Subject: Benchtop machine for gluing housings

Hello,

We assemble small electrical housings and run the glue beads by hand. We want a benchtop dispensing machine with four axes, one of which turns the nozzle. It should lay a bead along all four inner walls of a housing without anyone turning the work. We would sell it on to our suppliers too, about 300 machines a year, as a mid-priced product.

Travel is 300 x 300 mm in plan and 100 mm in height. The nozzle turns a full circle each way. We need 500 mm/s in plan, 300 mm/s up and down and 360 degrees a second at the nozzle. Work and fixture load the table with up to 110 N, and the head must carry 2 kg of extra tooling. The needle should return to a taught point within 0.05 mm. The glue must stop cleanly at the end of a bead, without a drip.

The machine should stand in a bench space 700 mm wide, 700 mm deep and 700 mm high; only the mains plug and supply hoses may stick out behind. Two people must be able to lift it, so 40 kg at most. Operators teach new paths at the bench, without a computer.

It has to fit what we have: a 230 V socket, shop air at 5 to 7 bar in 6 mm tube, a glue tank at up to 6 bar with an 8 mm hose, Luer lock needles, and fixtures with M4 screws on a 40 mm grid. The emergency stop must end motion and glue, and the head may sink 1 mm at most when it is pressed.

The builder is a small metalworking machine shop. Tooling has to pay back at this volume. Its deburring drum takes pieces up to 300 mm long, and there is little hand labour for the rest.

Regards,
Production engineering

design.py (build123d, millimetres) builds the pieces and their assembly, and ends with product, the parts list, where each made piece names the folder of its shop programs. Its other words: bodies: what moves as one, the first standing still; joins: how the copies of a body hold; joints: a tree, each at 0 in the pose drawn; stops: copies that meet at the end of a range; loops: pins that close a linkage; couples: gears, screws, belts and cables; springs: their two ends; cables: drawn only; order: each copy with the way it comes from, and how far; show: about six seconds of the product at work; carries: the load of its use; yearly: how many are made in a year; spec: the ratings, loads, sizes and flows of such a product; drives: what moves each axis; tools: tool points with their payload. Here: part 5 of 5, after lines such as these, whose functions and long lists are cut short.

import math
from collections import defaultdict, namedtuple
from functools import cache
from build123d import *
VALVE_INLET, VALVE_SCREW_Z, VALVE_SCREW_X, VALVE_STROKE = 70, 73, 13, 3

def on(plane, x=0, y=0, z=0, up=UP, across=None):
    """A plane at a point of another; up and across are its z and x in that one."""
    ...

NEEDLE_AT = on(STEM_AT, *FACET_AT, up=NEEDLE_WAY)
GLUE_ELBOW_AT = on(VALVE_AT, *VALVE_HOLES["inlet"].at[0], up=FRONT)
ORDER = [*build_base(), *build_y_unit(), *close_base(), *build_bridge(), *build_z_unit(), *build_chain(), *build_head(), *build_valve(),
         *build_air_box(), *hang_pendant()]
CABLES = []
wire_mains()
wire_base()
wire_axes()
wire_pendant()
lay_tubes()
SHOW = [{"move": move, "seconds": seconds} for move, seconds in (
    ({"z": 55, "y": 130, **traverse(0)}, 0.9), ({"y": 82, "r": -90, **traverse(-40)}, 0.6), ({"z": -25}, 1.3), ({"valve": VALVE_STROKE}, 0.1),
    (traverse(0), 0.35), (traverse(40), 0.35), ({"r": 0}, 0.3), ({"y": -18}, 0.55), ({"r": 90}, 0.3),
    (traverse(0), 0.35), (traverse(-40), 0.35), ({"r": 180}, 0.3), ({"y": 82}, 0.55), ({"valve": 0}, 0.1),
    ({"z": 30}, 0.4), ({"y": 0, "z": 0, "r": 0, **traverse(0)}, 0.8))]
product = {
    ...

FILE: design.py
    # Mains, 230 V 2 A: fused inlet, two clips, two-pole rocker, power supply.
    # Earth: inlet to floor, and from there a wire each to supply, console, rear panel and both deck plates.
    # 24 V 14.6 A from the supply: to the controller (1.5 A, fused there), and through both contactors (20 A) and the terminal block to the drivers.
    # 5 V 0.5 A and 3.3 V 0.2 A are made on the controller, for the drivers' inputs and the logic.
    # X, Y and Z motors (3 A) and R motor (2 A): one 4.2 A driver each, by a 4 x 0.5 mm2 cable; those for Z and R run in the drag chain. No encoders.
    # Z brake (0.17 A) and solenoid (0.13 A): one output of the controller each, by a two-core lead. Fan (0.08 A): on its 24 V.
    # Four home sensors: one input each, by a three-core lead. Start, home and purge buttons: one input each.
    # Stop button: two contacts open the safety relay's channels; the third is an input, on which the controller brings the motors to rest.
    # Safety relay (0.1 A): cuts the 24 V of brake and solenoid at once, and that of the contactors' coils (0.08 A each) after 0.3 s.
    # The drivers stay enabled until then. The contactors' mirror contacts lie in the relay's reset loop, so one that stays shut bars a restart.
    # Pendant: 24 V and RS232 at the front socket. Rear socket: four inputs, four outputs with flyback diodes, and 24 V fused at 0.5 A.
    # Plugs on the controller (JST), one for each pin-out: supply VH 2; brake and solenoid XH 2, home sensors XH 3, drivers XH 4, relay XH 5,
    # buttons XH 6, rear socket XH 10; fan PH 2, stop PH 3, pendant PH 4.
    # Air, 5 to 7 bar at the upper union: through regulator and gauge to the middle one, for the glue tank, and through solenoid and throttle
    # to the lower one, for the cylinder. The tank and its hose to the glue elbow stand apart from the machine.
    "cables": CABLES,
    "order": ORDER,
    "show": SHOW,
    "carries": [{"on": ["Table-1"], "newtons": 110}],
    "spec": {"grams": 37500,
             "volts": 230, "watts": 350, "loads": [{"in": "Valve body-1", "bar": 6}],
             "flows": [{"of": "glue", "bar": 6, "in": list(on(GLUE_ELBOW_AT, 0, 26, 11.5).origin), "out": list(on(NEEDLE_AT, z=26).origin),
                        "open": {"valve": VALVE_STROKE}, "shut": {"valve": 0}, "bore": 0.8}]},
}
